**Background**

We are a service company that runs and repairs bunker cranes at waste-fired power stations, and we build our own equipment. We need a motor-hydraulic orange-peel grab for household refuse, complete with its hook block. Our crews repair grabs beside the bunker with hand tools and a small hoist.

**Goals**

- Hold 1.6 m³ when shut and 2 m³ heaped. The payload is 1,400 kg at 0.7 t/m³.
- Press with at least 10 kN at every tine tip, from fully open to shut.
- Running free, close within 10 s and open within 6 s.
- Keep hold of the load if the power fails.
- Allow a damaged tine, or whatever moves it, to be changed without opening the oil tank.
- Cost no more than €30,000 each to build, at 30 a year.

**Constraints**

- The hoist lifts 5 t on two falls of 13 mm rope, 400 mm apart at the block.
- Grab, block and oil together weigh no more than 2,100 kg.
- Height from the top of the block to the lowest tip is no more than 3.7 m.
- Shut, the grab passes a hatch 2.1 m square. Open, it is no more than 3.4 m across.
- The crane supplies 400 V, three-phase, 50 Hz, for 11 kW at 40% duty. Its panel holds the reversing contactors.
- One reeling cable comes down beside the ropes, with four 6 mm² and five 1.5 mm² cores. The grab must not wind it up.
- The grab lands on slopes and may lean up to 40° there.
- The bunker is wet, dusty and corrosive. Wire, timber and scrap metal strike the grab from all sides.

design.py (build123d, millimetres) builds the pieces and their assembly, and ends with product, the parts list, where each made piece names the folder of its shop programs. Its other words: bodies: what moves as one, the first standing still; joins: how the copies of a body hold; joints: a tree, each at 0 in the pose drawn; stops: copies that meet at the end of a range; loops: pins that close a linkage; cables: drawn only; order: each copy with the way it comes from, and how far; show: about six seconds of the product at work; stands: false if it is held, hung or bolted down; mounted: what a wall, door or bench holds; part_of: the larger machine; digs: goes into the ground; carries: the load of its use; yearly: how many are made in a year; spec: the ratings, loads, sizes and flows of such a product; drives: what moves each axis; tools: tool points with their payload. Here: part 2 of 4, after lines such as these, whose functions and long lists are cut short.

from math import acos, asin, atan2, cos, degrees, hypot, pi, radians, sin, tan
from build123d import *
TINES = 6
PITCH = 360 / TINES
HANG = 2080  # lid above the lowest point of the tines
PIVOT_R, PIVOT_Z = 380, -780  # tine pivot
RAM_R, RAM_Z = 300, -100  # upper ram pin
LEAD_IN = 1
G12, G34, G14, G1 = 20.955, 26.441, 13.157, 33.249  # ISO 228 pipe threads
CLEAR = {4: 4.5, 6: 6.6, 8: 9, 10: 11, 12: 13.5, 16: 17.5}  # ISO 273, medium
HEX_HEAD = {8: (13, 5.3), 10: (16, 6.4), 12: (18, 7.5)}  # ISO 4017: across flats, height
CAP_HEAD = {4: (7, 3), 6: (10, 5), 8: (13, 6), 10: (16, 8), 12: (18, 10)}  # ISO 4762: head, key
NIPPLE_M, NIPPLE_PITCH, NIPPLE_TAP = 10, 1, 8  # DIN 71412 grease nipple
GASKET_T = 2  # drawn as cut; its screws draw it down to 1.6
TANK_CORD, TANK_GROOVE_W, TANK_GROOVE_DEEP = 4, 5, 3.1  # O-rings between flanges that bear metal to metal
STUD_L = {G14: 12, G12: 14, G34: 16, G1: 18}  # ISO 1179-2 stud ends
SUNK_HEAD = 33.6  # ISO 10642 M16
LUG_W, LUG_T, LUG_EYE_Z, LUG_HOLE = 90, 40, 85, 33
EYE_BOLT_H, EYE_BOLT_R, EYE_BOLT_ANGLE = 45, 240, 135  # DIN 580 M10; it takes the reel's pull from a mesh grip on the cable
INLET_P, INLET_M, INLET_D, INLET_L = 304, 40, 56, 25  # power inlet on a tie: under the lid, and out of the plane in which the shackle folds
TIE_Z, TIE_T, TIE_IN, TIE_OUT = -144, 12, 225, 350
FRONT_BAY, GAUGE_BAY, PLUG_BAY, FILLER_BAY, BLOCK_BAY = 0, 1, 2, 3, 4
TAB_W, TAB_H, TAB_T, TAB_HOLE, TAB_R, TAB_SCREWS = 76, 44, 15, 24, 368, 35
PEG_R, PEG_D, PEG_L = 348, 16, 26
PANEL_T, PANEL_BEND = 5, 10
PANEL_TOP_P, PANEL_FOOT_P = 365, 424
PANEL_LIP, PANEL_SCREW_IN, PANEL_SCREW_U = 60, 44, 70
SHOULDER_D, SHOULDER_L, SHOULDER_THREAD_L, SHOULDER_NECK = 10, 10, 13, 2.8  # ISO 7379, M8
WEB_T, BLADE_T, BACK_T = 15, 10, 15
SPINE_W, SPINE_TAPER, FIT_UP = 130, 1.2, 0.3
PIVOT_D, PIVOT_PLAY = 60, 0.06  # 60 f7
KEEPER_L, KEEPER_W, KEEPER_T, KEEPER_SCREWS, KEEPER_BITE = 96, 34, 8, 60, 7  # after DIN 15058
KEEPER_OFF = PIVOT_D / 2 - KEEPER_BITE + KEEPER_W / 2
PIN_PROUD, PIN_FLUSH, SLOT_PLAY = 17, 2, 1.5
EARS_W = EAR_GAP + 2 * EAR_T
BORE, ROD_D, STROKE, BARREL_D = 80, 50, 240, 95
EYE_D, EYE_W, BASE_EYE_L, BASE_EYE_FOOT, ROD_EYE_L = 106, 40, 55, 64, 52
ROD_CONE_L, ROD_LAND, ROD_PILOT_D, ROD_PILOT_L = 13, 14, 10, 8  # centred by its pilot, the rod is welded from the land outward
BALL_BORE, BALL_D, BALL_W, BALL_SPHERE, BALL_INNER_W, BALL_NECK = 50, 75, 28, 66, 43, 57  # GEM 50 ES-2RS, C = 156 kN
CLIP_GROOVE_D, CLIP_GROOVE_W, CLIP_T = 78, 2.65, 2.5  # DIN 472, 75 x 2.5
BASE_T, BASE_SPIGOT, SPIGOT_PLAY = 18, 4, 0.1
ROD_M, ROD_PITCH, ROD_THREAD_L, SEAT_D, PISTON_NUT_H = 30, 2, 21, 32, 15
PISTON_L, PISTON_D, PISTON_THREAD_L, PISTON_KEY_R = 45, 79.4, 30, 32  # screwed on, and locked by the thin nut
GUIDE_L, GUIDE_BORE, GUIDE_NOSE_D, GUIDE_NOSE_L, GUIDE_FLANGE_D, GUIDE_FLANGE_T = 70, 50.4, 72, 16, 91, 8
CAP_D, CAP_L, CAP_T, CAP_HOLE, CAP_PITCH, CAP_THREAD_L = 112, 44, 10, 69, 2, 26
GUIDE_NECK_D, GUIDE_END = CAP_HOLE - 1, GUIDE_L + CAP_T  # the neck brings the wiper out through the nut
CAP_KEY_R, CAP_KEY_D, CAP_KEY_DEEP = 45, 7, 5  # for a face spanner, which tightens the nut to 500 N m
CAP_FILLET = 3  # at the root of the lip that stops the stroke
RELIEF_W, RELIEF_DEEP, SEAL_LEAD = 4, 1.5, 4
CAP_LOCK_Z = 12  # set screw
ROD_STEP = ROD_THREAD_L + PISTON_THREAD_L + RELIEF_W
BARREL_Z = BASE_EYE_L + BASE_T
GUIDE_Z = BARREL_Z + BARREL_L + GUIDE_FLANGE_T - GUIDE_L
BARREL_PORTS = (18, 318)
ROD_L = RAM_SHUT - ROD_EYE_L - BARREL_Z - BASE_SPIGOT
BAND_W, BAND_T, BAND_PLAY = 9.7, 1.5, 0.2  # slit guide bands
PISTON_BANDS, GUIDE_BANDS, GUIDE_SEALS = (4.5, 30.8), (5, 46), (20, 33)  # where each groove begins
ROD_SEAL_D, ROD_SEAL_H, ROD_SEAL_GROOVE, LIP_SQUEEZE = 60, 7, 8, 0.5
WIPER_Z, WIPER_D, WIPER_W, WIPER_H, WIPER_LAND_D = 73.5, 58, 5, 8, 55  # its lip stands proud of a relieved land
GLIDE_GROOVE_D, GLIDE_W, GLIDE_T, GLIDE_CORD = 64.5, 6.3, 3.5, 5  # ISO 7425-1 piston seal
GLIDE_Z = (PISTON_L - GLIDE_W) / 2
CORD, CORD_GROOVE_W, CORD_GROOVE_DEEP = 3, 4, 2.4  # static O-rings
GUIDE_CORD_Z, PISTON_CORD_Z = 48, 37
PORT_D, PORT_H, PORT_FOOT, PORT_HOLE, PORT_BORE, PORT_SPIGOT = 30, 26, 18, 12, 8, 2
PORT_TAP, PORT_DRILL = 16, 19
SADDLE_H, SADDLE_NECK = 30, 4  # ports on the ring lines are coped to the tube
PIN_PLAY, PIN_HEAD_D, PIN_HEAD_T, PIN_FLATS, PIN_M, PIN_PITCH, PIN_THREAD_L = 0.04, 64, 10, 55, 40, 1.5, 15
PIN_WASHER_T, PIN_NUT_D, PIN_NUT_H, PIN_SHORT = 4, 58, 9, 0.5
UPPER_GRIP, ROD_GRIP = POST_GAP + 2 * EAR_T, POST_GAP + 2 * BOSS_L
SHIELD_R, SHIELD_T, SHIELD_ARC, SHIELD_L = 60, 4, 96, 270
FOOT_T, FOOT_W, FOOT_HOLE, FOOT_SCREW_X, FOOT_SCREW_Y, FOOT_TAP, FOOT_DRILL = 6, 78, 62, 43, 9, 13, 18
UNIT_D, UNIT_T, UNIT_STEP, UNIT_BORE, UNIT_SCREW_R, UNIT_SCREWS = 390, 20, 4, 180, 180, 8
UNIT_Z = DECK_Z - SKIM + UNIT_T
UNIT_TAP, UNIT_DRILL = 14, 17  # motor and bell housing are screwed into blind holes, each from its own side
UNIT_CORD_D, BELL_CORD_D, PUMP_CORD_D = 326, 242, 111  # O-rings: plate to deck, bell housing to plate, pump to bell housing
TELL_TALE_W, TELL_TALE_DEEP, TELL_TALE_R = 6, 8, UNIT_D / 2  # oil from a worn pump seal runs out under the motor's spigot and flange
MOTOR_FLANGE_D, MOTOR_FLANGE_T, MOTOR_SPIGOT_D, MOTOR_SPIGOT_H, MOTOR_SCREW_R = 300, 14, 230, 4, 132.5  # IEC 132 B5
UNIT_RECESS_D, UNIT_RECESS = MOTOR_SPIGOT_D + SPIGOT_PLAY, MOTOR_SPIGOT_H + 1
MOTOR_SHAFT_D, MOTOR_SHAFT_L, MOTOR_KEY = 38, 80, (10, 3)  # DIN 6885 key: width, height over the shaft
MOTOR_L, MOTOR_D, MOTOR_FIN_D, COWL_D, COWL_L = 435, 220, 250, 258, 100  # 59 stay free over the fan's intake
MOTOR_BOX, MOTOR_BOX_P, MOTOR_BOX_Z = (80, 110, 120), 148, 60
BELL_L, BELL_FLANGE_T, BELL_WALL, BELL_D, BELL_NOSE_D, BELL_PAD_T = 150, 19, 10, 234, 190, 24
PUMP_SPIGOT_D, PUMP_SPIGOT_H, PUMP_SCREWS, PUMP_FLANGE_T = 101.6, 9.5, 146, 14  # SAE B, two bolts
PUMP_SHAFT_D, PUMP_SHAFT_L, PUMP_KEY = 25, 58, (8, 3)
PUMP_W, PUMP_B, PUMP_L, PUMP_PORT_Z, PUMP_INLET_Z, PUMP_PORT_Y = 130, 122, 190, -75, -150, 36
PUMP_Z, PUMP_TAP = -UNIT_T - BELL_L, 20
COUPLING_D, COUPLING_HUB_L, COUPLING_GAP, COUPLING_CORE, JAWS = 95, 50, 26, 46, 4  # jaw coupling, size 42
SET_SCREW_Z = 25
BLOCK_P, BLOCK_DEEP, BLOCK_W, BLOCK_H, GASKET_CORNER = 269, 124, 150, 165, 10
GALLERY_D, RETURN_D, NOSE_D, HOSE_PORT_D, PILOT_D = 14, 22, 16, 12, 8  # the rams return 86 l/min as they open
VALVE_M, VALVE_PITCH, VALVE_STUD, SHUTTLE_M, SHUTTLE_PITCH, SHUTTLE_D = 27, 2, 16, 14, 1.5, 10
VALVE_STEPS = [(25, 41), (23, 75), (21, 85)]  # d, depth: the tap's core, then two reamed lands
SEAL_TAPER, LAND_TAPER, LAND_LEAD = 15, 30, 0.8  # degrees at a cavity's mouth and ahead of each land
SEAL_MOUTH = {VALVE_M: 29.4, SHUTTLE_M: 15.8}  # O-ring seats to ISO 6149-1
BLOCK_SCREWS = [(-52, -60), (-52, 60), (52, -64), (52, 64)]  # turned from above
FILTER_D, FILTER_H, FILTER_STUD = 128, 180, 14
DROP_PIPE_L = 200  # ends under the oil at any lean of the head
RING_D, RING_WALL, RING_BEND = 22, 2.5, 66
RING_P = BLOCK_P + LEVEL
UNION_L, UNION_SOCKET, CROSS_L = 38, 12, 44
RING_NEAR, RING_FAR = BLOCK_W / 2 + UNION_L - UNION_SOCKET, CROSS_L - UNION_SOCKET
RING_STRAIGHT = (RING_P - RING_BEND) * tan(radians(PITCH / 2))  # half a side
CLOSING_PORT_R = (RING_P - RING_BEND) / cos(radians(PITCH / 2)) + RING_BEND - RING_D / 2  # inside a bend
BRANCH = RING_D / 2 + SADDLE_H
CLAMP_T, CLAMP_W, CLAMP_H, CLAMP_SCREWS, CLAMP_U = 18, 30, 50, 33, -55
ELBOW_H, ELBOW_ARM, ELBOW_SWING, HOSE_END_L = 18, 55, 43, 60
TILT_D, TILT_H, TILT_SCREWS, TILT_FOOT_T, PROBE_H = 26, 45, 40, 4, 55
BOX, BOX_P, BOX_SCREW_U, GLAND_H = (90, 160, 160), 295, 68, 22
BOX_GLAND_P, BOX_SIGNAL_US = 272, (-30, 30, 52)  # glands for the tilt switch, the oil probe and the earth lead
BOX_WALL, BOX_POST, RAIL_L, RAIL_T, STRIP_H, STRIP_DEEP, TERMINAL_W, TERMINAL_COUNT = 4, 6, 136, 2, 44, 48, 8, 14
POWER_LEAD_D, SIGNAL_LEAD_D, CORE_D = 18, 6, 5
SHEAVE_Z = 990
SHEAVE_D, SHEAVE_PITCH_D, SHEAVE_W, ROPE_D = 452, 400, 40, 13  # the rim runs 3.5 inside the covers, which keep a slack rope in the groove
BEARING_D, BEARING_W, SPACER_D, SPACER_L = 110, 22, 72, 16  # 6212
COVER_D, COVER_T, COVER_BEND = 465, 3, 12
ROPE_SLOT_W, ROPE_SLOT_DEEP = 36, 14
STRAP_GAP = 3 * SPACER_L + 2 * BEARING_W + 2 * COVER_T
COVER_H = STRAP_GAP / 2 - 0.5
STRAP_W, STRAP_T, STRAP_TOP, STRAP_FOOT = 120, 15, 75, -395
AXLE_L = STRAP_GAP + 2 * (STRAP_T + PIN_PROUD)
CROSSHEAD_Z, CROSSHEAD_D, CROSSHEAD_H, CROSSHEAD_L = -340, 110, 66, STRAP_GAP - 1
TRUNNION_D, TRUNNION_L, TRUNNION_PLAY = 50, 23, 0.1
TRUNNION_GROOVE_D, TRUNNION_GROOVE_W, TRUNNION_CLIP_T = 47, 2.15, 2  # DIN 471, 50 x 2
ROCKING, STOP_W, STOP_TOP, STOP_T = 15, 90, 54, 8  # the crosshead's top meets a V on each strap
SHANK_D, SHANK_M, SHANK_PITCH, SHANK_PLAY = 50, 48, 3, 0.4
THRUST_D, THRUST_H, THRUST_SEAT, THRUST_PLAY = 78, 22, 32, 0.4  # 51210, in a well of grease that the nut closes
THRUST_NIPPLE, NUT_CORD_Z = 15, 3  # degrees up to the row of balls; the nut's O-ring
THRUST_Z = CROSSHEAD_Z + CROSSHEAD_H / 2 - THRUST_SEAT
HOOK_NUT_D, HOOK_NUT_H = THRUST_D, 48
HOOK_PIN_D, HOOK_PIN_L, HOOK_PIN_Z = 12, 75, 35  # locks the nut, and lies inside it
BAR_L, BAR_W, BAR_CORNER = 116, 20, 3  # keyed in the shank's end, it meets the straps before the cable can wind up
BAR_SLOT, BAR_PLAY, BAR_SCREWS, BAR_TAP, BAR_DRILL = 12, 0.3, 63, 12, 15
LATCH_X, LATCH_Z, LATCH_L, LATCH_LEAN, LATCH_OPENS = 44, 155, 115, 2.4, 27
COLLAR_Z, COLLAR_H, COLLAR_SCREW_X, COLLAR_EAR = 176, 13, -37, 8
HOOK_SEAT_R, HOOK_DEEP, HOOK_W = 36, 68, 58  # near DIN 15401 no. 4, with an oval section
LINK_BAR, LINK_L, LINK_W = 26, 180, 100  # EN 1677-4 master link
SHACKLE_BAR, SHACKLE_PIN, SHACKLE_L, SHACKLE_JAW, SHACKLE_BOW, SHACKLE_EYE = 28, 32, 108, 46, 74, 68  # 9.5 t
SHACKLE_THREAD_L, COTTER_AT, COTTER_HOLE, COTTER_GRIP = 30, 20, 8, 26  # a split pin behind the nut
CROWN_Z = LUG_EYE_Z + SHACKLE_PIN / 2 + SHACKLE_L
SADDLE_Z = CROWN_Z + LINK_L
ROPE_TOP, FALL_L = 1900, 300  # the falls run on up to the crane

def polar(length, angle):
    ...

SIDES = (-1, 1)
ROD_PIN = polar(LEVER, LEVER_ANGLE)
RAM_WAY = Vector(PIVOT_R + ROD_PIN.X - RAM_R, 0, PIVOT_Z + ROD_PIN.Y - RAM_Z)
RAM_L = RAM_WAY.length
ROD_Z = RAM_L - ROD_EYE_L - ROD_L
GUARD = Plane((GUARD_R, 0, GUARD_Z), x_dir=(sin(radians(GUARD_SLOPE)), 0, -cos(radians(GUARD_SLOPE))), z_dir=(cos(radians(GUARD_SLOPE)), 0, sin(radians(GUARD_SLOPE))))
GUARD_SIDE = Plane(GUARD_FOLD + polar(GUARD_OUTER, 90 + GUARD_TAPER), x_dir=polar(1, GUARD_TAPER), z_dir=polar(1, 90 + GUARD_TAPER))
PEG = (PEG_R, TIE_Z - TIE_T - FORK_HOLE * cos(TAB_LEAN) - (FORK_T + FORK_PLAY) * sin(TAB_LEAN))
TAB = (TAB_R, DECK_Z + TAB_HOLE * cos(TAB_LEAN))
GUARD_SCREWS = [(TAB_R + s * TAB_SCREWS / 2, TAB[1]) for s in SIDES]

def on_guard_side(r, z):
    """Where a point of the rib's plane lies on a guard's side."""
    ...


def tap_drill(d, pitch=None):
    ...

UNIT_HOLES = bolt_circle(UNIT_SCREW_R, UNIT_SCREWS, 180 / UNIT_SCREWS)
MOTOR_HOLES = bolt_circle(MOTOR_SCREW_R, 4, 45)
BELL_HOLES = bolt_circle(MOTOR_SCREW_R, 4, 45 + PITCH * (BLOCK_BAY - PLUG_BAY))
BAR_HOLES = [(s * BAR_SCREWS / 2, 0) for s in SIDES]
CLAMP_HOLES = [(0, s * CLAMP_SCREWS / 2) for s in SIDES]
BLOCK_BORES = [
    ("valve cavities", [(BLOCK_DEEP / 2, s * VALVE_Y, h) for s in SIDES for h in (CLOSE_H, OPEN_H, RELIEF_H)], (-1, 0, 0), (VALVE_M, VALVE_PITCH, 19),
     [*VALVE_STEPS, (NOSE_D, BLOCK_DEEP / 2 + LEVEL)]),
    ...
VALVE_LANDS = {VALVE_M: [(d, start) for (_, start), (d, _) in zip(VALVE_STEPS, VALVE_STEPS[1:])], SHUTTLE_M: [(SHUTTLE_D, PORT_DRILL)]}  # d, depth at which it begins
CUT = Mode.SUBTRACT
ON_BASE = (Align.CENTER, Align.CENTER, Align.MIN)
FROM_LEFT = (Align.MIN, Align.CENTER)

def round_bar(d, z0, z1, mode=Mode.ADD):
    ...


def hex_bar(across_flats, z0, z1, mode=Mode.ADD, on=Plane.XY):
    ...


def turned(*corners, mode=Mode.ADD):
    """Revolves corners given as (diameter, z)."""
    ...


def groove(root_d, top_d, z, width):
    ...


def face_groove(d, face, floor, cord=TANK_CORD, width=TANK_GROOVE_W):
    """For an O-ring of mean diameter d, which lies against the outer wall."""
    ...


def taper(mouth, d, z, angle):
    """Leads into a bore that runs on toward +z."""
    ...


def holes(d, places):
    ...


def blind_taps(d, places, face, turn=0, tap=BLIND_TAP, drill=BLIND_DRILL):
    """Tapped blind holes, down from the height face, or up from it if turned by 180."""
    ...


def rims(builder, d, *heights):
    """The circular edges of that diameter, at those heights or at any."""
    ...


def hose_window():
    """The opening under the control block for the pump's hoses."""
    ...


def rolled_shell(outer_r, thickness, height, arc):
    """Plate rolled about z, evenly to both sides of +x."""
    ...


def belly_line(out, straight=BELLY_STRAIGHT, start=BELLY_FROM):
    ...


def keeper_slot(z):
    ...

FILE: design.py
def make_port():
    with BuildPart() as port:
        round_bar(PORT_D, 0, PORT_H)
        chamfer(rims(port, PORT_D, 0), (PORT_D - PORT_FOOT) / 2)
        chamfer(rims(port, PORT_D, PORT_H), LEAD_IN / 2)
        round_bar(PORT_HOLE - 2 * SPIGOT_PLAY, -PORT_SPIGOT, 0)
        Hole(PORT_BORE / 2)
        round_bar(tap_drill(G12), PORT_H - PORT_DRILL, PORT_H, CUT)
        round_bar(G12, PORT_H - PORT_TAP, PORT_H, CUT)
    return port.part


def saddle_port(bent):
    """A G1/2 boss on the crown of a ring line that runs along y, straight or bent toward the boss."""
    cone, seat = SADDLE_NECK + (PORT_D - PORT_FOOT) / 2, RING_D / 2 + SPIGOT_PLAY
    with BuildPart() as port:
        turned((0, -RING_D / 4), (PORT_FOOT, -RING_D / 4), (PORT_FOOT, SADDLE_NECK), (PORT_D, cone), (PORT_D, SADDLE_H), (0, SADDLE_H))
        chamfer(rims(port, PORT_D, SADDLE_H), LEAD_IN / 2)
        Hole(PORT_BORE / 2)
        round_bar(tap_drill(G12), SADDLE_H - PORT_DRILL, SADDLE_H, CUT)
        round_bar(G12, SADDLE_H - PORT_TAP, SADDLE_H, CUT)
        if bent:
            with Locations(Location((0, 0, RING_BEND - RING_D / 2), (0, -90, 0))):
                Torus(RING_BEND, seat, mode=CUT)
        else:
            with Locations(Location((0, 0, -RING_D / 2), (90, 0, 0))):
                Cylinder(seat, PORT_D, mode=CUT)
    return port.part


def make_closing_port():
    return saddle_port(bent=True)


def make_opening_port():
    return saddle_port(bent=False)


def make_rod():
    shoulder = ROD_THREAD_L + PISTON_L
    with BuildPart() as rod:
        round_bar(ROD_M, 0, ROD_STEP)
        round_bar(SEAT_D - PIN_PLAY, ROD_STEP, shoulder)
        turned((0, shoulder), (ROD_D - 2 * RELIEF_DEEP, shoulder), (ROD_D, shoulder + SEAL_LEAD), (ROD_D, ROD_L - ROD_CONE_L), (ROD_LAND, ROD_L), (0, ROD_L))
        round_bar(ROD_PILOT_D - SPIGOT_PLAY, ROD_L, ROD_L + ROD_PILOT_L)
        chamfer(rims(rod, ROD_PILOT_D - SPIGOT_PLAY, ROD_L + ROD_PILOT_L), LEAD_IN)
        chamfer(rims(rod, ROD_M, 0), RELIEF_DEEP)
        groove(ROD_M - 2 * RELIEF_DEEP, ROD_M, ROD_STEP - RELIEF_W, RELIEF_W)
        chamfer(rims(rod, SEAT_D - PIN_PLAY, ROD_STEP), LEAD_IN / 2)
    return rod.part


def make_piston():
    with BuildPart() as piston:
        round_bar(PISTON_D, 0, PISTON_L)
        Hole(ROD_M / 2)
        round_bar(SEAT_D, PISTON_THREAD_L, PISTON_L, CUT)
        chamfer(rims(piston, PISTON_D) + rims(piston, SEAT_D, PISTON_L), LEAD_IN)
        with PolarLocations(PISTON_KEY_R, 2):
            round_bar(CAP_KEY_D, 0, CAP_KEY_DEEP, CUT)
        for z in PISTON_BANDS:
            groove(BORE - 2 * BAND_T, BORE, z, BAND_W)
        groove(GLIDE_GROOVE_D, BORE, GLIDE_Z, GLIDE_W)
        round_bar(SEAT_D + 2 * CORD_GROOVE_DEEP, PISTON_CORD_Z, PISTON_CORD_Z + CORD_GROOVE_W, CUT)
    return piston.part


def make_guide_bush():
    with BuildPart() as guide:
        round_bar(GUIDE_NOSE_D, 0, GUIDE_NOSE_L)
        round_bar(BORE - SPIGOT_PLAY, GUIDE_NOSE_L, GUIDE_L)
        round_bar(GUIDE_FLANGE_D, GUIDE_L - GUIDE_FLANGE_T, GUIDE_L)
        round_bar(GUIDE_NECK_D, GUIDE_L, GUIDE_END)
        Hole(GUIDE_BORE / 2)
        for d, z in ((GUIDE_BORE, 0), (GUIDE_NOSE_D, 0), (BORE - SPIGOT_PLAY, GUIDE_NOSE_L), (GUIDE_FLANGE_D, GUIDE_L), (GUIDE_NECK_D, GUIDE_END)):
            chamfer(rims(guide, d, z), LEAD_IN)
        groove(BORE - 2 * CORD_GROOVE_DEEP, BORE, GUIDE_CORD_Z, CORD_GROOVE_W)
        for z in GUIDE_BANDS:
            round_bar(ROD_D + 2 * BAND_T, z, z + BAND_W, CUT)
        for z in GUIDE_SEALS:
            round_bar(ROD_SEAL_D, z, z + ROD_SEAL_GROOVE, CUT)
        round_bar(WIPER_D, WIPER_Z, WIPER_Z + WIPER_W, CUT)
        round_bar(WIPER_LAND_D, WIPER_Z, GUIDE_END, CUT)
    return guide.part


def make_guide_nut():
    with BuildPart() as nut:
        round_bar(CAP_D, 0, CAP_L)
        Hole(CAP_HOLE / 2)
        round_bar(BARREL_D, 0, CAP_THREAD_L, CUT)
        round_bar(BARREL_D + LEAD_IN, CAP_THREAD_L, CAP_L - CAP_T, CUT)
        fillet(rims(nut, BARREL_D + LEAD_IN, CAP_L - CAP_T), CAP_FILLET)
        chamfer(rims(nut, CAP_D) + rims(nut, CAP_HOLE, CAP_L), LEAD_IN)
        with PolarLocations(CAP_KEY_R, 4):
            round_bar(CAP_KEY_D, CAP_L - CAP_KEY_DEEP, CAP_L, CUT)
        with Locations(Location((0, 0, CAP_LOCK_Z), (-90, 0, 0))):
            round_bar(6, 0, CAP_D, CUT)
    return nut.part


def make_rod_shield():
    return rolled_shell(SHIELD_R + SHIELD_T, SHIELD_T, SHIELD_L, SHIELD_ARC)


def make_shield_foot():
    with BuildPart() as foot:
        with BuildSketch():
            Circle(SHIELD_R)
            Rectangle(2 * SHIELD_R, FOOT_W, align=FROM_LEFT, mode=Mode.INTERSECT)  # open, so that it comes off the rod sideways
        extrude(amount=FOOT_T)
        Hole(FOOT_HOLE / 2)
        holes(CLEAR[8], [(FOOT_SCREW_X, s * FOOT_SCREW_Y) for s in SIDES])
    return foot.part


def ram_pin(grip):
    shank = grip - PIN_SHORT
    with BuildPart() as pin:
        round_bar(PIN_HEAD_D, -PIN_HEAD_T, 0)
        round_bar(BALL_BORE - PIN_PLAY, 0, shank)
        round_bar(PIN_M, shank, shank + PIN_THREAD_L)
        chamfer(rims(pin, PIN_HEAD_D, -PIN_HEAD_T) + rims(pin, BALL_BORE - PIN_PLAY, shank) + rims(pin, PIN_M, shank + PIN_THREAD_L), LEAD_IN)
        groove(PIN_M - 2 * RELIEF_DEEP, PIN_M, shank, RELIEF_W)
        Box(PIN_FLATS, 2 * PIN_HEAD_D, 4 * grip, mode=Mode.INTERSECT)  # a spanner holds the head while the nut is turned
    return pin.part


def make_upper_pin():
    return ram_pin(UPPER_GRIP)


def make_rod_pin():
    return ram_pin(ROD_GRIP)


# ---- Power unit and lines
def make_unit_plate():
    with BuildPart() as plate:
        round_bar(UNIT_D, -UNIT_T, 0)
        round_bar(MOTOR_SPIGOT_D - SPIGOT_PLAY, -UNIT_T - UNIT_STEP, -UNIT_T)
        round_bar(UNIT_RECESS_D, -UNIT_RECESS, 0, CUT)
        Hole(UNIT_BORE / 2)
        chamfer(rims(plate, UNIT_RECESS_D, 0) + rims(plate, MOTOR_SPIGOT_D - SPIGOT_PLAY, -UNIT_T - UNIT_STEP), LEAD_IN / 2)
        holes(CLEAR[12], UNIT_HOLES)
        blind_taps(12, MOTOR_HOLES, 0, 0, UNIT_TAP, UNIT_DRILL)
        blind_taps(12, BELL_HOLES, -UNIT_T, 180, UNIT_TAP, UNIT_DRILL)
        for d in (UNIT_CORD_D, BELL_CORD_D):
            face_groove(d, -UNIT_T, TANK_GROOVE_DEEP - UNIT_T)
        with BuildSketch():
            SlotCenterPoint((0, TELL_TALE_R / 2), (0, TELL_TALE_R), TELL_TALE_W)
        extrude(amount=-TELL_TALE_DEEP, mode=CUT)
    return plate.part


def make_control_block():
    with BuildPart() as block:
        Box(BLOCK_DEEP, BLOCK_W, BLOCK_H, align=ON_BASE)
        for _, mouths, way, thread, steps in BLOCK_BORES:
            with Locations(*[Plane(mouth, z_dir=way) for mouth in mouths]):
                for d, depth in steps + ([thread[::2]] if thread else []):
                    round_bar(d, 0, depth, CUT)
                if thread and thread[0] in SEAL_MOUTH:
                    taper(SEAL_MOUTH[thread[0]], thread[0], 0, SEAL_TAPER)
                    for d, depth in VALVE_LANDS[thread[0]]:
                        taper(d + 2 * LAND_LEAD, d, depth, LAND_TAPER)
    return block.part


def make_block_gasket():
    window = hose_window()
    with BuildPart() as gasket:
        with BuildSketch():
            RectangleRounded(BLOCK_DEEP, BLOCK_W, GASKET_CORNER)
            add(window, mode=CUT)
        extrude(amount=GASKET_T)
        Hole(RETURN_D / 2)
        holes(CLEAR[10], BLOCK_SCREWS)
    return gasket.part


# Half a ring line starts beside the control block on +x and runs round by +y. Its ports' feet, z away from the tube:
CLOSING_PORTS = [Rot(0, 0, PITCH * (k + 0.5)) * Location((CLOSING_PORT_R, 0, 0), (0, -90, 0)) for k in range(3)]
OPENING_PORTS = [Rot(0, 0, PITCH * k) * Location((RING_P + RING_D / 2, 0, 0), (0, 90, 0)) for k in (1, 2)]
RING_FEEDS = [RING_STRAIGHT - RING_NEAR, 2 * RING_STRAIGHT, 2 * RING_STRAIGHT, RING_STRAIGHT - RING_FAR]


def ring_line(ports):
    with BuildPart() as tube:
        with BuildLine():
            leg = PolarLine((RING_P, RING_NEAR), RING_FEEDS[0], 90)
            for feed in RING_FEEDS[1:]:
                bend = JernArc(leg @ 1, leg % 1, RING_BEND, PITCH)
                leg = Line(bend @ 1, bend @ 1 + (bend % 1) * feed)
        with BuildSketch(Plane((RING_P, RING_NEAR), x_dir=(0, 0, 1), z_dir=(0, 1, 0))):
            Circle(RING_D / 2)
            Circle(RING_D / 2 - RING_WALL, mode=CUT)
        sweep()
        with Locations(*ports):
            round_bar(PORT_BORE, -RING_D / 2, RING_WALL, CUT)
    return tube.part


def make_closing_line():
    return ring_line(CLOSING_PORTS)


def make_opening_line():
    return ring_line(OPENING_PORTS)


# ---- Hook block
def make_strap():
    with BuildPart() as strap:
        with BuildSketch():
            with Locations((-STRAP_TOP, 0)):
                RectangleRounded(STRAP_TOP - STRAP_FOOT, STRAP_W, STRAP_T, align=FROM_LEFT)
        extrude(amount=STRAP_T)
        Hole(PIVOT_D / 2)
        holes(TRUNNION_D, [(-CROSSHEAD_Z, 0)])
        chamfer(rims(strap, PIVOT_D, 0) + rims(strap, TRUNNION_D, 0), LEAD_IN)
        holes(10, [(KEEPER_OFF, s * KEEPER_SCREWS / 2) for s in SIDES])
    return strap.part


def make_rocking_stop():
    apex = CROSSHEAD_H / 2 / cos(radians(ROCKING))
    flank = apex + STOP_W / 2 * tan(radians(ROCKING))
    with BuildPart() as stop:
        with BuildSketch():
            Polygon((apex, 0), (flank, -STOP_W / 2), (STOP_TOP, -STOP_W / 2), (STOP_TOP, STOP_W / 2), (flank, STOP_W / 2), align=None)
        extrude(amount=STOP_T)
    return stop.part


def make_sheave_cover():
    with BuildPart() as cover:
        round_bar(COVER_D, -COVER_T, COVER_H - COVER_T)
        fillet(rims(cover, COVER_D, -COVER_T), COVER_BEND + COVER_T)
        offset(amount=-COVER_T, openings=cover.faces().sort_by(Axis.Z)[-1])
        Hole(PIVOT_D / 2 + FIT_UP)
        holes(CLEAR[10], [(-KEEPER_OFF, s * KEEPER_SCREWS / 2) for s in SIDES])
        with Locations(*[(0, s * SHEAVE_PITCH_D / 2, COVER_H - COVER_T) for s in SIDES]):
            Box(COVER_D, ROPE_SLOT_W, 2 * ROPE_SLOT_DEEP, align=(Align.MIN, Align.CENTER, Align.CENTER), mode=CUT)
    return cover.part


def make_sheave_axle():
    with BuildPart() as axle:
        Cylinder((PIVOT_D - PIN_PLAY / 2) / 2, AXLE_L)
        chamfer(axle.edges().filter_by(GeomType.CIRCLE), 2 * LEAD_IN)
        for s in SIDES:
            keeper_slot(s * (AXLE_L / 2 - PIN_PROUD + KEEPER_T / 2))
    return axle.part


def make_sheave_spacer():
    with BuildPart() as spacer:
        Cylinder(SPACER_D / 2, SPACER_L)
        Hole(PIVOT_D / 2 + SPIGOT_PLAY)
        chamfer(spacer.edges().filter_by(GeomType.CIRCLE), LEAD_IN / 2)
    return spacer.part


GREASE_WAY = Rot(0, 0, -THRUST_NIPPLE) * Location((0, CROSSHEAD_D / 2, 0), (-90, 0, 0))


def make_crosshead():
    end, journal = CROSSHEAD_L / 2 + TRUNNION_L, TRUNNION_D - TRUNNION_PLAY
    with BuildPart() as crosshead:
        Cylinder(CROSSHEAD_D / 2, CROSSHEAD_L)
        round_bar(journal, -end, end)
        chamfer(rims(crosshead, CROSSHEAD_D) + rims(crosshead, journal, -end, end), LEAD_IN)
        for z in (STRAP_GAP / 2 + STRAP_T, -STRAP_GAP / 2 - STRAP_T - TRUNNION_GROOVE_W):
            groove(TRUNNION_GROOVE_D, TRUNNION_D, z, TRUNNION_GROOVE_W)
        Box(CROSSHEAD_H, 2 * CROSSHEAD_D, 4 * end, mode=Mode.INTERSECT)
        with Locations(Rot(0, 90, 0)):  # the hook's shank and its thrust bearing
            Hole((SHANK_D + SHANK_PLAY) / 2)
            round_bar(THRUST_D + THRUST_PLAY, CROSSHEAD_H / 2 - THRUST_SEAT, CROSSHEAD_H, CUT)
        chamfer(max(rims(crosshead, THRUST_D + THRUST_PLAY), key=lambda rim: rim.arc_center.X), LEAD_IN)
        with Locations(GREASE_WAY):
            round_bar(NIPPLE_M, -NIPPLE_TAP, 0, CUT)
            round_bar(NIPPLE_M - NIPPLE_PITCH, -THRUST_H, 0, CUT)
    return crosshead.part


def make_hook_nut():
    with BuildPart() as nut:
        round_bar(HOOK_NUT_D, 0, HOOK_NUT_H)
        chamfer(nut.edges().filter_by(GeomType.CIRCLE), LEAD_IN)
        Hole(SHANK_M / 2)
        groove(THRUST_D + THRUST_PLAY - 2 * CORD_GROOVE_DEEP, HOOK_NUT_D, NUT_CORD_Z, CORD_GROOVE_W)
        holes(HOOK_PIN_D, [Location((0, 0, HOOK_PIN_Z), (90, 0, 0))])
        blind_taps(6, BAR_HOLES, HOOK_NUT_H, 0, BAR_TAP, BAR_DRILL)
    return nut.part


def make_swivel_bar():
    with BuildPart() as bar:
        with BuildSketch():
            RectangleRounded(BAR_L, BAR_W, BAR_CORNER)
        extrude(amount=BAR_W)
        holes(CLEAR[6], BAR_HOLES)
    return bar.part


# ---- Bought parts, to their catalogue sizes
def make_hex_bolt(d, length):
    with BuildPart() as bolt:
        hex_bar(HEX_HEAD[d][0], 0, HEX_HEAD[d][1])
        round_bar(d, -length, 0)
        chamfer(rims(bolt, d, -length), 0.6)
    return bolt.part


def make_cap_screw(d, length):
    with BuildPart() as screw:
        round_bar(CAP_HEAD[d][0], 0, d)
        round_bar(d, -length, 0)
        chamfer(rims(screw, d, -length) + rims(screw, CAP_HEAD[d][0], d), 0.6)
        hex_bar(CAP_HEAD[d][1], 0.45 * d, d, CUT)
    return screw.part


def make_suspension_screw():
    with BuildPart() as screw:
        turned((0, 0), (SUNK_HEAD, 0), (16, (16 - SUNK_HEAD) / 2), (16, -45), (0, -45))
        hex_bar(10, -5, 0, CUT)
    return screw.part


def make_shoulder_screw():
    with BuildPart() as screw:
        round_bar(16, SHOULDER_L, SHOULDER_L + 7)
        round_bar(SHOULDER_D, 0, SHOULDER_L)
        round_bar(6.25, -SHOULDER_NECK, 0)
        round_bar(8, -SHOULDER_THREAD_L, -SHOULDER_NECK)
        chamfer(rims(screw, 8, -SHOULDER_THREAD_L) + rims(screw, 16, SHOULDER_L + 7), 0.6)
        hex_bar(5, SHOULDER_L + 2.8, SHOULDER_L + 7, CUT)
    return screw.part


def make_guard_peg():
    with BuildPart() as peg:
        round_bar(PEG_D, 0, PEG_L)
        chamfer(rims(peg, PEG_D), 1.6)
    return peg.part


def make_split_pin():
    wire, gap, foot, eye = 7.4, 0.07, 8, 3.7
    flare = degrees(acos((foot + gap) / (foot + eye)))
    with BuildPart() as pin:
        with BuildLine():  # from the crown of the eye to the end of an opened leg
            leg = JernArc((0, (foot + eye) * sin(radians(flare)) + eye), (1, 0), eye, -90 - flare)
            leg = JernArc(leg @ 1, leg % 1, foot, flare)
            leg = PolarLine(leg @ 1, COTTER_GRIP, -90)
            leg = JernArc(leg @ 1, leg % 1, wire, 60)
            Line(leg @ 1, leg @ 1 + (leg % 1) * 14)
        with BuildSketch(Plane.XZ):  # half-round wire
            Circle(wire / 2)
            split(bisect_by=Plane.YZ.offset(gap))
        sweep()
        mirror(about=Plane.YZ)
    return pin.part


def make_set_screw(d, length):
    with BuildPart() as screw:
        round_bar(d, -length, 0)
        chamfer(rims(screw, d, -length), 0.6)
        hex_bar(d / 2, -0.38 * length, 0, CUT)
    return screw.part


def make_nut(d, across_flats, height):
    with BuildPart() as nut:
        hex_bar(across_flats, 0, height)
        Hole(d / 2)
    return nut.part


def make_pin_nut():
    with BuildPart() as nut:
        round_bar(PIN_NUT_D, 0, PIN_NUT_H)
        chamfer(rims(nut, PIN_NUT_D, PIN_NUT_H), 2)
        Hole(PIN_M / 2)
        with PolarLocations(PIN_NUT_D / 2, 4, 45):
            Box(5, 6, PIN_NUT_H, align=ON_BASE, mode=CUT)
    return nut.part


def make_grease_nipple():
    with BuildPart() as nipple:
        round_bar(NIPPLE_M, -5.5, 0)
        hex_bar(11, 0, 3)
        turned((0, 3), (6, 3), (4.9, 4.4), (4.9, 5.8), (6.5, 6.8), (6.5, 7.9), (3.2, 10.5), (0, 10.5))
        round_bar(2.5, -5.5, 3, CUT)
    return nipple.part


def make_eye_bearing_outer():
    with BuildPart() as ring:
        Cylinder(BALL_D / 2, BALL_W)
        Sphere(BALL_SPHERE / 2 + 0.04, mode=CUT)
    return ring.part


def make_eye_bearing_inner():
    with BuildPart() as ring:
        Sphere(BALL_SPHERE / 2)
        Cylinder(BALL_NECK / 2, BALL_INNER_W)
        Hole(BALL_BORE / 2)
    return ring.part


def make_bore_circlip():
    with BuildPart() as ring:
        with BuildSketch():
            Circle(CLIP_GROOVE_D / 2)
            with Locations((0, -1.3)):
                Circle(CLIP_GROOVE_D / 2 - 5.3, mode=CUT)
            with Locations(*[(s * 8.5, -34) for s in SIDES]):
                Circle(3.7)
                Circle(1.5, mode=CUT)
            Rectangle(10.4, CLIP_GROOVE_D, align=(Align.CENTER, Align.MAX), mode=CUT)
        extrude(amount=CLIP_T)
    return ring.part


def make_shaft_circlip():
    with BuildPart() as ring:
        with BuildSketch():
            with Locations((0, 1)):
                Circle(TRUNNION_GROOVE_D / 2 + 4.1)
            with Locations(*[(s * 6, -26.5) for s in SIDES]):
                Circle(3.2)
                Circle(1.25, mode=CUT)
            Circle(TRUNNION_GROOVE_D / 2, mode=CUT)
            Rectangle(6.3, TRUNNION_D, align=(Align.CENTER, Align.MAX), mode=CUT)
        extrude(amount=TRUNNION_CLIP_T)
    return ring.part


def make_o_ring(bore, cord):
    with BuildPart() as ring:
        Torus((bore + cord) / 2, cord / 2)
    return ring.part


def make_guide_ring(bore):
    return rolled_shell(bore / 2 + BAND_T, BAND_T, BAND_W - BAND_PLAY, 356)


def make_rod_seal():
    with BuildPart() as seal:
        turned((55, 3.9), (53, ROD_SEAL_H), (51.2, ROD_SEAL_H), (ROD_D - 2 * LIP_SQUEEZE, 5.7), (50.5, 2.8), (50.5, 0), (59.5, 0), (59.5, 2.8), (ROD_SEAL_D + 2 * LIP_SQUEEZE, 5.7),
               (58.8, ROD_SEAL_H), (57, ROD_SEAL_H))
    return seal.part


def make_wiper():
    with BuildPart() as wiper:
        turned((51.5, 0), (WIPER_D, 0), (WIPER_D, WIPER_W), (54.5, WIPER_W), (54.5, 6.5), (51, WIPER_H), (ROD_D - 2 * LIP_SQUEEZE, WIPER_H), (51.5, 4))
    return wiper.part

def make_hose_elbow(hose, nipple):
    arm = Plane((0, 0, ELBOW_H), x_dir=(0, 0, 1), z_dir=(1, 0, 0))
    with BuildPart() as elbow:
        round_bar(G12, -STUD_L[G12], 0)
        hex_bar(27, 0, 8)
        round_bar(21, 8, ELBOW_H + 10)
        chamfer(rims(elbow, 21, ELBOW_H + 10), 1.5)
        with Locations(arm):
            round_bar(16, 0, ELBOW_ARM)
            round_bar(hose + 5, 22, ELBOW_ARM)  # crimped ferrule
            round_bar(nipple, 0, ELBOW_ARM, CUT)
        round_bar(PORT_BORE, -STUD_L[G12], ELBOW_H + 5, CUT)
    return elbow.part


def make_hose_end(thread, across_flats, bore):
    with BuildPart() as end:
        round_bar(thread, -STUD_L[thread], 0)
        hex_bar(across_flats, 0, 12)
        round_bar(0.6 * across_flats, 12, 20)
        round_bar(0.9 * across_flats, 20, HOSE_END_L)  # crimped ferrule
        Hole(bore / 2)
    return end.part


def make_tube_union():
    with BuildPart() as union:
        round_bar(G34, -STUD_L[G34], UNION_L)
        hex_bar(32, 0, 11)
        hex_bar(36, UNION_L - 20, UNION_L)
        Hole(GALLERY_D / 2)
        round_bar(RING_D, UNION_L - UNION_SOCKET, UNION_L, CUT)
    return union.part


TEE_BRANCHES = [Location((BRANCH, 0, 0), (0, 90, 0))]
CROSS_BRANCHES = [*TEE_BRANCHES, Location((0, BRANCH, 0), (-90, 0, 0))]


def make_branch_union(branches):
    with BuildPart() as union:
        Cylinder(15, 2 * CROSS_L)
        hex_bar(36, CROSS_L - 20, CROSS_L)
        hex_bar(36, -CROSS_L, 20 - CROSS_L)
        with Locations(*branches):
            Box(32, 32, BRANCH + 16, align=(Align.CENTER, Align.CENTER, Align.MAX))
            round_bar(G12, -PORT_TAP, 0, CUT)
            round_bar(PORT_BORE, -BRANCH, 0, CUT)
        Hole(GALLERY_D / 2)
        with Locations(Location(), Rot(0, 180, 0)):
            round_bar(RING_D, RING_FAR, CROSS_L, CUT)
    return union.part


def make_tube_clamp():
    with BuildPart() as half:
        with Locations((0, 0, 0.5)):
            Box(CLAMP_W, CLAMP_H, CLAMP_T - 0.5, align=ON_BASE)
        holes(CLEAR[6], CLAMP_HOLES)
        holes(RING_D, [Rot(0, 90, 0)])
    return half.part


def make_gauge_point():
    with BuildPart() as point:
        round_bar(G12, -STUD_L[G12], 0)
        hex_bar(27, 0, 9)
        round_bar(16, 9, 16)
        round_bar(20, 16, 34)
    return point.part


def make_screw_plug():
    with BuildPart() as plug:
        round_bar(G12, -STUD_L[G12], 0)
        round_bar(27, 0, 5)
        hex_bar(10, -2, 5, CUT)
    return plug.part


def make_cartridge(head, adjuster=0):
    with BuildPart() as valve:
        hex_bar(32, 0, head)
        round_bar(VALVE_M, -VALVE_STUD, 0)
        round_bar(14, 2 - VALVE_STEPS[-1][1], -VALVE_STUD)
        for d, depth in VALVE_LANDS[VALVE_M]:  # sealing lands between the three ports; its O-rings are not drawn
            round_bar(d - 0.1, -depth - 8, -depth - 2)
        if adjuster:
            round_bar(19, head, head + adjuster)
    return valve.part


def make_shuttle_valve():
    with BuildPart() as valve:
        round_bar(19, 0, 4)
        round_bar(SHUTTLE_M, -10, 0)
        round_bar(6, -BLOCK_W / 2 - 12, -10)
        for land in (-BLOCK_W / 2 - 12, -BLOCK_W / 2 + 6):
            round_bar(SHUTTLE_D - 0.1, land, land + 6)
        hex_bar(6, -2, 4, CUT)
    return valve.part


def make_return_filter():
    with BuildPart() as can:
        round_bar(FILTER_D, 0, FILTER_H)
        fillet(rims(can, FILTER_D, FILTER_H), 12)
        round_bar(FILTER_D - 12, 0, 5, CUT)  # inlet ring inside the gasket
        round_bar(G1, -FILTER_STUD, 5)
        round_bar(RETURN_D, -FILTER_STUD, 40, CUT)
    return can.part


def make_drop_pipe():
    with BuildPart() as pipe:
        round_bar(G34, -STUD_L[G34], 0)
        round_bar(26.9, 0, DROP_PIPE_L)
        Hole(21.6 / 2)
    return pipe.part


def make_breather():
    with BuildPart() as breather:
        round_bar(5, -200, 0)  # dipstick
        round_bar(G34, -STUD_L[G34], 115)
        hex_bar(32, 0, 12)
        round_bar(58, 115, 155)
        fillet(rims(breather, 58, 155), 8)
    return breather.part


MOTOR_GLAND = Location((MOTOR_BOX_P + MOTOR_BOX[0] / 2, 0, MOTOR_BOX_Z + MOTOR_BOX[2] / 2), (0, 90, 0))


def make_motor_housing():
    with BuildPart() as motor:
        round_bar(MOTOR_FLANGE_D, 0, MOTOR_FLANGE_T)
        holes(15, MOTOR_HOLES)
        round_bar(MOTOR_SPIGOT_D - 0.03, -MOTOR_SPIGOT_H, 0)
        round_bar(MOTOR_D, MOTOR_FLANGE_T, MOTOR_L - COWL_L + 25)
        with BuildSketch(Plane.XY.offset(55)):  # four banks of fins
            for bank in range(4):
                with PolarLocations(MOTOR_FIN_D / 2, 9, 90 * bank - 32, 72):
                    Rectangle(30, 4, align=(Align.MAX, Align.CENTER))
        extrude(amount=MOTOR_L - COWL_L - 30)
        with Locations((MOTOR_BOX_P, 0, MOTOR_BOX_Z)):
            Box(*MOTOR_BOX, align=ON_BASE)
        with Locations(MOTOR_GLAND):
            round_bar(30, 0, GLAND_H)
        round_bar(40.1, -MOTOR_SPIGOT_H, MOTOR_L, CUT)
        round_bar(130, 70, 280, CUT)  # stator bore
    return motor.part


def make_motor_cowl():
    with BuildPart() as cowl:
        round_bar(COWL_D, -COWL_L, 0)
        fillet(rims(cowl, COWL_D, 0), 25)
        offset(amount=(MOTOR_FIN_D - COWL_D) / 2 + 0.02, openings=cowl.faces().sort_by(Axis.Z)[0])
        with GridLocations(15, 0, 10, 1):
            Box(8, 140, 10, mode=CUT)
    return cowl.part


def keyed(d, key, z0, z1, mode=Mode.ADD):
    round_bar(d, z0, z1, mode)
    with Locations((0, 0, z0)):
        Box(d / 2 + key[1], key[0], z1 - z0, align=(Align.MIN, Align.CENTER, Align.MIN), mode=mode)


def make_motor_rotor():
    with BuildPart() as rotor:
        keyed(MOTOR_SHAFT_D, MOTOR_KEY, -MOTOR_SHAFT_L, -20)
        round_bar(MOTOR_SHAFT_D, -20, 0)
        round_bar(40, 0, MOTOR_L - 35)
        round_bar(129, 70.2, 279.8)  # squirrel cage
        round_bar(190, MOTOR_L - 70, MOTOR_L - 66)  # fan
        with Locations((0, 0, MOTOR_L - 66)), PolarLocations(60, 7):
            Box(66, 3, 36, align=ON_BASE)
    return rotor.part


def make_bell_housing():
    with BuildPart() as bell:
        turned((MOTOR_SPIGOT_D, 0), (MOTOR_FLANGE_D, 0), (MOTOR_FLANGE_D, -BELL_FLANGE_T), (BELL_D, -BELL_FLANGE_T), (BELL_NOSE_D, -BELL_L), (PUMP_SPIGOT_D, -BELL_L),
               (PUMP_SPIGOT_D, BELL_PAD_T - BELL_L), (BELL_NOSE_D - BELL_WALL, BELL_PAD_T - BELL_L), (BELL_D - 2 * BELL_WALL, -UNIT_RECESS), (MOTOR_SPIGOT_D, -UNIT_RECESS))
        holes(CLEAR[12], MOTOR_HOLES)
        face_groove(PUMP_CORD_D, -BELL_L, CORD_GROOVE_DEEP - BELL_L, CORD, CORD_GROOVE_W)
        with GridLocations(0, PUMP_SCREWS, 1, 2):
            round_bar(12, -BELL_L, PUMP_TAP - BELL_L, CUT)
    return bell.part


def jaws(start, arc, count, height):
    with BuildPart(mode=Mode.PRIVATE) as jaw:
        with BuildSketch(Plane.XZ):
            with Locations((COUPLING_D / 2, 0)):
                Rectangle(17, height, align=(Align.MAX, Align.MIN))
        revolve(axis=Axis.Z, revolution_arc=arc)
    with PolarLocations(0, count, start - arc / 2):
        add(jaw.part)


def make_coupling_hub(shaft_d, key):
    with BuildPart() as hub:
        round_bar(COUPLING_D, -COUPLING_HUB_L, 0)
        keyed(shaft_d, key, -COUPLING_HUB_L, 0, CUT)
        jaws(0, 25, JAWS, COUPLING_GAP - 2)
        with Locations(Location((0, 0, -SET_SCREW_Z), (0, 90, 0))):
            round_bar(8, 0, COUPLING_D, CUT)
    return hub.part


def make_coupling_spider():
    with BuildPart() as spider:
        round_bar(60, 0, COUPLING_GAP)
        Hole(COUPLING_CORE / 2)
        with PolarLocations(30.5, 2 * JAWS, 90 / JAWS):
            Box(4, 9, COUPLING_GAP, align=ON_BASE)
        jaws(90 / JAWS, 20, 2 * JAWS, COUPLING_GAP)
    return spider.part


PUMP_PORTS = [(d, Location((side * PUMP_W / 2, y, z), (0, side * 90, 0))) for d, side, y, z in (
    (G34, 1, -PUMP_PORT_Y, PUMP_PORT_Z), (G34, 1, PUMP_PORT_Y, PUMP_PORT_Z), (G14, 1, 0, PUMP_PORT_Z), (G1, -1, -PUMP_PORT_Y, PUMP_INLET_Z), (G1, -1, PUMP_PORT_Y, PUMP_INLET_Z))]


def make_pump_housing():
    with BuildPart() as pump:
        with BuildSketch():
            SlotCenterToCenter(PUMP_SCREWS, 34, rotation=90)
        extrude(amount=-PUMP_FLANGE_T)
        holes(14.3, [(0, s * PUMP_SCREWS / 2) for s in SIDES])
        with BuildSketch():
            RectangleRounded(PUMP_W, PUMP_B, 5)
        extrude(amount=-PUMP_L)
        round_bar(PUMP_SPIGOT_D - 0.05, 0, PUMP_SPIGOT_H)
        round_bar(PUMP_SHAFT_D + 0.1, -130, PUMP_SPIGOT_H, CUT)
        round_bar(86, -110, -40, CUT)
        for d, port in PUMP_PORTS:
            with Locations(port):
                round_bar(d, -PUMP_TAP, 0, CUT)
    return pump.part


def make_pump_shaft():
    with BuildPart() as shaft:
        round_bar(PUMP_SHAFT_D, -128, PUMP_SHAFT_L)
        keyed(PUMP_SHAFT_D, PUMP_KEY, 18, PUMP_SHAFT_L)
        round_bar(84, -109.8, -40.2)  # cylinder drum
    return shaft.part


def make_suction_valve():
    with BuildPart() as valve:
        round_bar(G1, -STUD_L[G1], 0)
        hex_bar(41, 0, 30)
        round_bar(52, 30, 72)  # strainer
    return valve.part


def make_oil_probe():
    with BuildPart() as probe:
        round_bar(10, -150, 0)
        round_bar(G12, -STUD_L[G12], 0)
        hex_bar(27, 0, 14)
        round_bar(18, 14, PROBE_H)
    return probe.part


def make_tilt_switch():
    with BuildPart() as switch:
        with BuildSketch():
            SlotCenterToCenter(TILT_SCREWS, 14, rotation=90)
        extrude(amount=TILT_FOOT_T)
        holes(CLEAR[6], [(0, s * TILT_SCREWS / 2) for s in SIDES])
        round_bar(TILT_D, 0, TILT_H - 15)
        round_bar(14, 0, TILT_H)
    return switch.part


# The terminal box hangs under z = 0 and opens to +x. Seats of the screws of its lid and its terminal rail:
BOX_FRONT, BOX_BACK = (Plane((x, 0, -BOX[2] / 2), x_dir=(0, 1, 0), z_dir=(1, 0, 0)).location for x in (BOX[0] / 2 - BOX_WALL, 2 * BOX_WALL - BOX[0] / 2))
BOX_LID_HOLES = [(s * (BOX[1] / 2 - BOX_POST), t * (BOX[2] / 2 - BOX_POST)) for s in SIDES for t in SIDES]
RAIL_HOLES = [(s * (RAIL_L / 2 - BOX_POST), 0) for s in SIDES]


def make_terminal_box():
    with BuildPart() as box:
        with BuildSketch(Plane(BOX_FRONT)):
            RectangleRounded(*BOX[1:], BOX_POST)
        extrude(amount=BOX_WALL - BOX[0])
        with BuildSketch(Plane(BOX_FRONT)):
            Rectangle(BOX[1] - 2 * BOX_WALL, BOX[2] - 5 * BOX_POST)
            Rectangle(BOX[1] - 7 * BOX_POST, BOX[2] - 2 * BOX_WALL)
        extrude(amount=3 * BOX_WALL - BOX[0], mode=CUT)
        with Locations((INLET_P - BOX_P, 0)):
            round_bar(INLET_M + 0.5, -BOX_WALL, 0, CUT)
        for gland, lead, us in ((30, POWER_LEAD_D, [0]), (16, SIGNAL_LEAD_D, BOX_SIGNAL_US)):
            with Locations(*[(BOX_GLAND_P - BOX_P, u, -BOX[2]) for u in us]):
                round_bar(gland, -GLAND_H, 0)
                round_bar(lead, -GLAND_H, BOX_WALL, CUT)
        with GridLocations(0, 2 * BOX_SCREW_U, 1, 2):
            round_bar(6, -12, 0, CUT)
        with Locations(*[BOX_FRONT * Pos(hole) for hole in BOX_LID_HOLES]):
            round_bar(4, -12, 0, CUT)
        with Locations(*[BOX_BACK * Pos(hole) for hole in RAIL_HOLES]):
            round_bar(4, -7, 0, CUT)
    return box.part


def make_box_lid():
    with BuildPart() as lid:
        with BuildSketch():
            RectangleRounded(*BOX[1:], BOX_POST)
        extrude(amount=BOX_WALL)
        holes(CLEAR[4], BOX_LID_HOLES)
    return lid.part


def make_terminal_strip():
    with BuildPart() as strip:
        Box(RAIL_L, 35, RAIL_T, align=ON_BASE)  # EN 60715 rail
        holes(CLEAR[4], RAIL_HOLES)
        with GridLocations(TERMINAL_W, 0, TERMINAL_COUNT, 1):  # U, V, W, two earths, and nine for the five signal cores
            Box(TERMINAL_W - 0.4, STRIP_H, STRIP_DEEP, align=ON_BASE)
            with GridLocations(0, STRIP_H / 2, 1, 2):
                round_bar(5, STRIP_DEEP - 6, STRIP_DEEP, CUT)
    return strip.part


def make_earth_lug():
    with BuildPart() as lug:
        with BuildSketch():
            SlotCenterPoint((0, 6), (0, 12), 14)
        extrude(amount=1.5)
        Hole(8.4 / 2)
        with Locations((0, 14)):
            round_bar(8, 0, GLAND_H)
    return lug.part


def make_power_inlet():
    with BuildPart() as inlet:
        round_bar(INLET_M, -INLET_L, 0)
        round_bar(INLET_D, 0, 10)
        round_bar(44, 10, 28)
        keyed(34, (4, 2), 12, 28, CUT)
    return inlet.part


def make_power_plug():
    with BuildPart() as plug:
        turned((0, 0), (44, 0), (44, -15), (INLET_D, -15), (INLET_D, 10), (48, 12), (48, 32), (36, 42), (0, 42))
        keyed(33.8, (3.8, 2), -15, 0)
        hex_bar(36, 42, 58)  # strain relief
    return plug.part


def make_rope_fall():
    with BuildPart() as rope:
        round_bar(ROPE_D, 0, FALL_L)
    return rope.part


def make_sheave():
    root, seat = SHEAVE_PITCH_D - ROPE_D, BEARING_D - 0.03  # N7
    with BuildPart() as sheave:
        turned((BEARING_D - 10, 0), (root, 0), (root + 2, 4), (SHEAVE_D, 15), (SHEAVE_D, SHEAVE_W / 2), (root - 10, SHEAVE_W / 2), (root - 40, 7), (170, 7),
               (145, SPACER_L / 2 + BEARING_W), (seat, SPACER_L / 2 + BEARING_W), (seat, SPACER_L / 2), (BEARING_D - 10, SPACER_L / 2))
        mirror(about=Plane.XY)
    return sheave.part


def make_thrust_washer(bore):
    with BuildPart() as washer:
        round_bar(THRUST_D, 0, 7.7)
        Hole(bore / 2)
        with Locations((0, 0, THRUST_H / 2 + 0.2)):
            Torus((SHANK_D + THRUST_D) / 4, 6.17, mode=CUT)
    return washer.part


def make_thrust_balls():
    with BuildPart() as balls:
        Cylinder(THRUST_D / 2 - 0.1, 4)
        Hole(SHANK_D / 2 + 0.4)
        with PolarLocations((SHANK_D + THRUST_D) / 4, 15):
            Sphere(5.95)
    return balls.part


HOOK_Z = SADDLE_Z + HOOK_SEAT_R
HOOK_NUT_Z = SHEAVE_Z + THRUST_Z + THRUST_H - HOOK_Z  # above the seat's centre


def make_hook():
    bow = HOOK_SEAT_R + HOOK_DEEP / 2
    across = lambda x, z, heading: Plane((x, 0, z), x_dir=(0, 1, 0), z_dir=(cos(radians(heading)), 0, sin(radians(heading))))
    back, front = (*tuple(polar(bow, 150))[:2], 60, HOOK_W, HOOK_DEEP), (*tuple(polar(bow, -45))[:2], 45, HOOK_W, HOOK_DEEP)
    neck = [back, (-33, 78, 58, HOOK_W, 66), (-8, 125, 72, 57, 60), (0, 175, 90, 56, 57)]
    horn = [front, (62, -22, 70, 50, 56), (64, 14, 88, 40, 42), (70, 52, 75, 20, 21)]
    with BuildPart() as hook:
        with BuildSketch(across(*back[:3])):
            Ellipse(HOOK_W / 2, HOOK_DEEP / 2)
        revolve(axis=Axis((0, 0, 0), (0, -1, 0)), revolution_arc=165)
        for sections in (neck, horn):
            for x, z, heading, width, depth in sections:
                with BuildSketch(across(x, z, heading)):
                    Ellipse(width / 2, depth / 2)
            loft()
        round_bar(SHANK_D - 0.02, neck[-1][1], HOOK_NUT_Z - 1)
        round_bar(SHANK_M, HOOK_NUT_Z - 1, HOOK_NUT_Z + HOOK_NUT_H + BAR_SLOT)
        holes(HOOK_PIN_D, [Location((0, 0, HOOK_NUT_Z + HOOK_PIN_Z), (0, 90, 0))])
        with Locations((0, 0, HOOK_NUT_Z + HOOK_NUT_H)):
            Box(BAR_W + BAR_PLAY, BAR_L, BAR_SLOT, align=ON_BASE, mode=CUT)
    return hook.part


COLLAR_SEAT = Location((COLLAR_SCREW_X, COLLAR_EAR, COLLAR_Z + COLLAR_H / 2), (-90, 0, 0))


def make_latch_collar():
    top = COLLAR_Z + COLLAR_H
    with BuildPart() as collar:
        round_bar(64, COLLAR_Z, top)
        with BuildSketch(Plane.XZ):
            Polygon((30, top), (30, COLLAR_Z), (LATCH_X - 6, LATCH_Z - 6), (LATCH_X + 7, LATCH_Z - 6), (40, top), align=None)
        extrude(amount=5, both=True)
        with Locations((COLLAR_SCREW_X, 0, COLLAR_Z)):
            Box(15, 2 * COLLAR_EAR, COLLAR_H, align=ON_BASE)
            Box(30, 2, COLLAR_H, align=ON_BASE, mode=CUT)
        round_bar(SHANK_D, COLLAR_Z, top, CUT)
        with Locations(COLLAR_SEAT):
            round_bar(CLEAR[6], -COLLAR_EAR, 0, CUT)
            round_bar(6, -2 * COLLAR_EAR, 0, CUT)
        with Locations(Location((LATCH_X, 0, LATCH_Z), (90, 0, 0))):
            Cylinder(3, 24)
    return collar.part


def make_latch_flap():
    with BuildPart() as flap:
        with BuildSketch():
            SlotCenterPoint((LATCH_L / 2, 0), (LATCH_L, 0), 6)
            Circle(7)
        extrude(amount=12, both=True)
        Box(22, 22, 10.4, mode=CUT)
        Hole(3.05)
    return flap.part


def make_eye_bolt():
    with BuildPart() as bolt:
        round_bar(10, -17, 0)
        turned((0, 0), (25, 0), (25, 3.6), (5.6, 8), (0, 8))
        with Locations(Location((0, 0, EYE_BOLT_H / 2), (0, 90, 0))):
            Torus(EYE_BOLT_H / 2 - 5, 5)
    return bolt.part


def make_master_link():
    with BuildPart() as link:
        with BuildSketch(mode=Mode.PRIVATE) as oval:
            SlotOverall(LINK_L + LINK_BAR, LINK_W + LINK_BAR)
        path = oval.sketch.wire()
        with BuildSketch(Plane(path @ 0, z_dir=path % 0)):
            Circle(LINK_BAR / 2)
        sweep(path=path)
    return link.part


BOW_Z = CROWN_Z - LUG_EYE_Z - SHACKLE_BOW / 2  # centre of the bow above the pin
SHACKLE_W = SHACKLE_JAW + 2 * (SHACKLE_BAR + 2)


def make_shackle_bow():
    leg, ring = SHACKLE_JAW / 2 + SHACKLE_BAR / 2 + 1, (SHACKLE_BOW + SHACKLE_BAR) / 2
    flare = degrees(acos((leg + ring) / (2 * ring)))
    with BuildPart() as bow:
        with BuildLine():
            rise = Line((leg, 0), (leg, BOW_Z - 2 * ring * sin(radians(flare))))
            for arc in (-flare, 180 + 2 * flare, -flare):
                rise = JernArc(rise @ 1, rise % 1, ring, arc)
            Line(rise @ 1, (-leg, 0))
        with BuildSketch(Plane((leg, 0), z_dir=(0, 1, 0))):
            Circle(SHACKLE_BAR / 2)
        sweep()
        with Locations(Rot(0, 90, 0), Rot(0, -90, 0)):
            round_bar(SHACKLE_EYE, SHACKLE_JAW / 2, SHACKLE_W / 2)
        holes(SHACKLE_PIN + 0.2, [Rot(0, 90, 0)])
    return bow.part


def make_shackle_pin():
    with BuildPart() as pin:
        hex_bar(46, SHACKLE_W / 2, SHACKLE_W / 2 + 18)
        round_bar(SHACKLE_PIN, -SHACKLE_W / 2 + 1, SHACKLE_W / 2)
        round_bar(ROD_M, -SHACKLE_W / 2 - SHACKLE_THREAD_L, 0)
        holes(COTTER_HOLE, [Location((0, 0, -SHACKLE_W / 2 - COTTER_AT), (90, 0, 0))])
    return pin.part


# ---- Where every copy stands
X, Y, Z = Vector(1, 0, 0), Vector(0, 1, 0), Vector(0, 0, 1)
OVER = Rot(180, 0, 0)
ON_EDGE = Rot(90, 0, 0)  # a plate stands in a rib's plane


def at(origin, x_dir, z_dir):
    return Plane(origin, x_dir=x_dir, z_dir=z_dir).location


def up(z):
    return Pos(0, 0, z)


def spot(place, x=0, y=0, z=0):
    return (place * Pos(x, y, z)).position


def way(place, direction):
    return spot(place, *direction) - place.position


def on(frames, *places):
    return [frame * place for frame in frames for place in places or [Location()]]


def on_cheeks(hand, *points):
    """Frames on the outside of every guard's cheeks, z outward, and y up or (hand -1) down."""
    return on(RIBS, *[at((p.X, s * p.Y, p.Z), hand * Z.cross(n), n) for point in points for s in SIDES
                      for p, n in [(SIDE.from_local_coords(on_guard_side(*point)), Vector(SIDE.z_dir.X, s * SIDE.z_dir.Y, SIDE.z_dir.Z))]])


HEAD = up(HANG) * Rot(0, 0, -90)
RIBS = [HEAD * Rot(0, 0, PITCH * k) for k in range(TINES)]
BAYS = on(RIBS, Rot(0, 0, PITCH / 2))
TINE = on(RIBS, Pos(PIVOT_R, 0, PIVOT_Z) * ON_EDGE)
RAMS = on(RIBS, at((RAM_R, 0, RAM_Z), Y.cross(RAM_WAY), RAM_WAY))  # x points to the head
UPPER_PINS, ROD_PINS = on(RIBS, Pos(RAM_R, 0, RAM_Z) * ON_EDGE), on(TINE, Pos(ROD_PIN))
EYES = on(RAMS, at((0, 0, 0), Z, -Y), at((0, 0, RAM_L), -Z, Y))  # both grease nipples face outward
PISTONS, GUIDES = on(RAMS, up(ROD_Z + ROD_THREAD_L)), on(RAMS, up(GUIDE_Z))
SHIELDS = on(RAMS, at((0, 0, RAM_L - ROD_EYE_L), -X, -Z))
UPPER_HEADS = [pin * OVER if k == PLUG_BAY + 1 else pin for k, pin in enumerate(UPPER_PINS)]  # no pin is drawn out toward the inlet
PIN_ENDS = [pin * up(-grip / 2) * OVER for pins in zip(UPPER_HEADS, ROD_PINS) for pin, grip in zip(pins, (UPPER_GRIP, ROD_GRIP))]
TINE_PINS = on(TINE, up(-EARS_W / 2 - PIN_FLUSH) * Rot(0, 0, 180))
RAM_PORTS = on(RAMS, *[at((BARREL_D / 2, 0, BARREL_Z + z), Z.rotate(Axis.X, -turn), X) for z, turn in zip(BARREL_PORTS, (0, 180 - ELBOW_SWING))])
TOE = belly_line(BLADE_T)
SIDE = Plane(GUARD.location * GUARD_SIDE.location)
FORKS, TABS, GUARD_SEATS = on_cheeks(-1, PEG), on_cheeks(1, TAB), on(on_cheeks(1, *GUARD_SCREWS), up(TAB_T))
PANEL_SEATS = on(BAYS, *[Pos(PANEL_TOP_P - PANEL_SCREW_IN, s * PANEL_SCREW_U, TIE_Z + PANEL_T) for s in SIDES])
UNIT = BAYS[PLUG_BAY] * up(UNIT_Z)
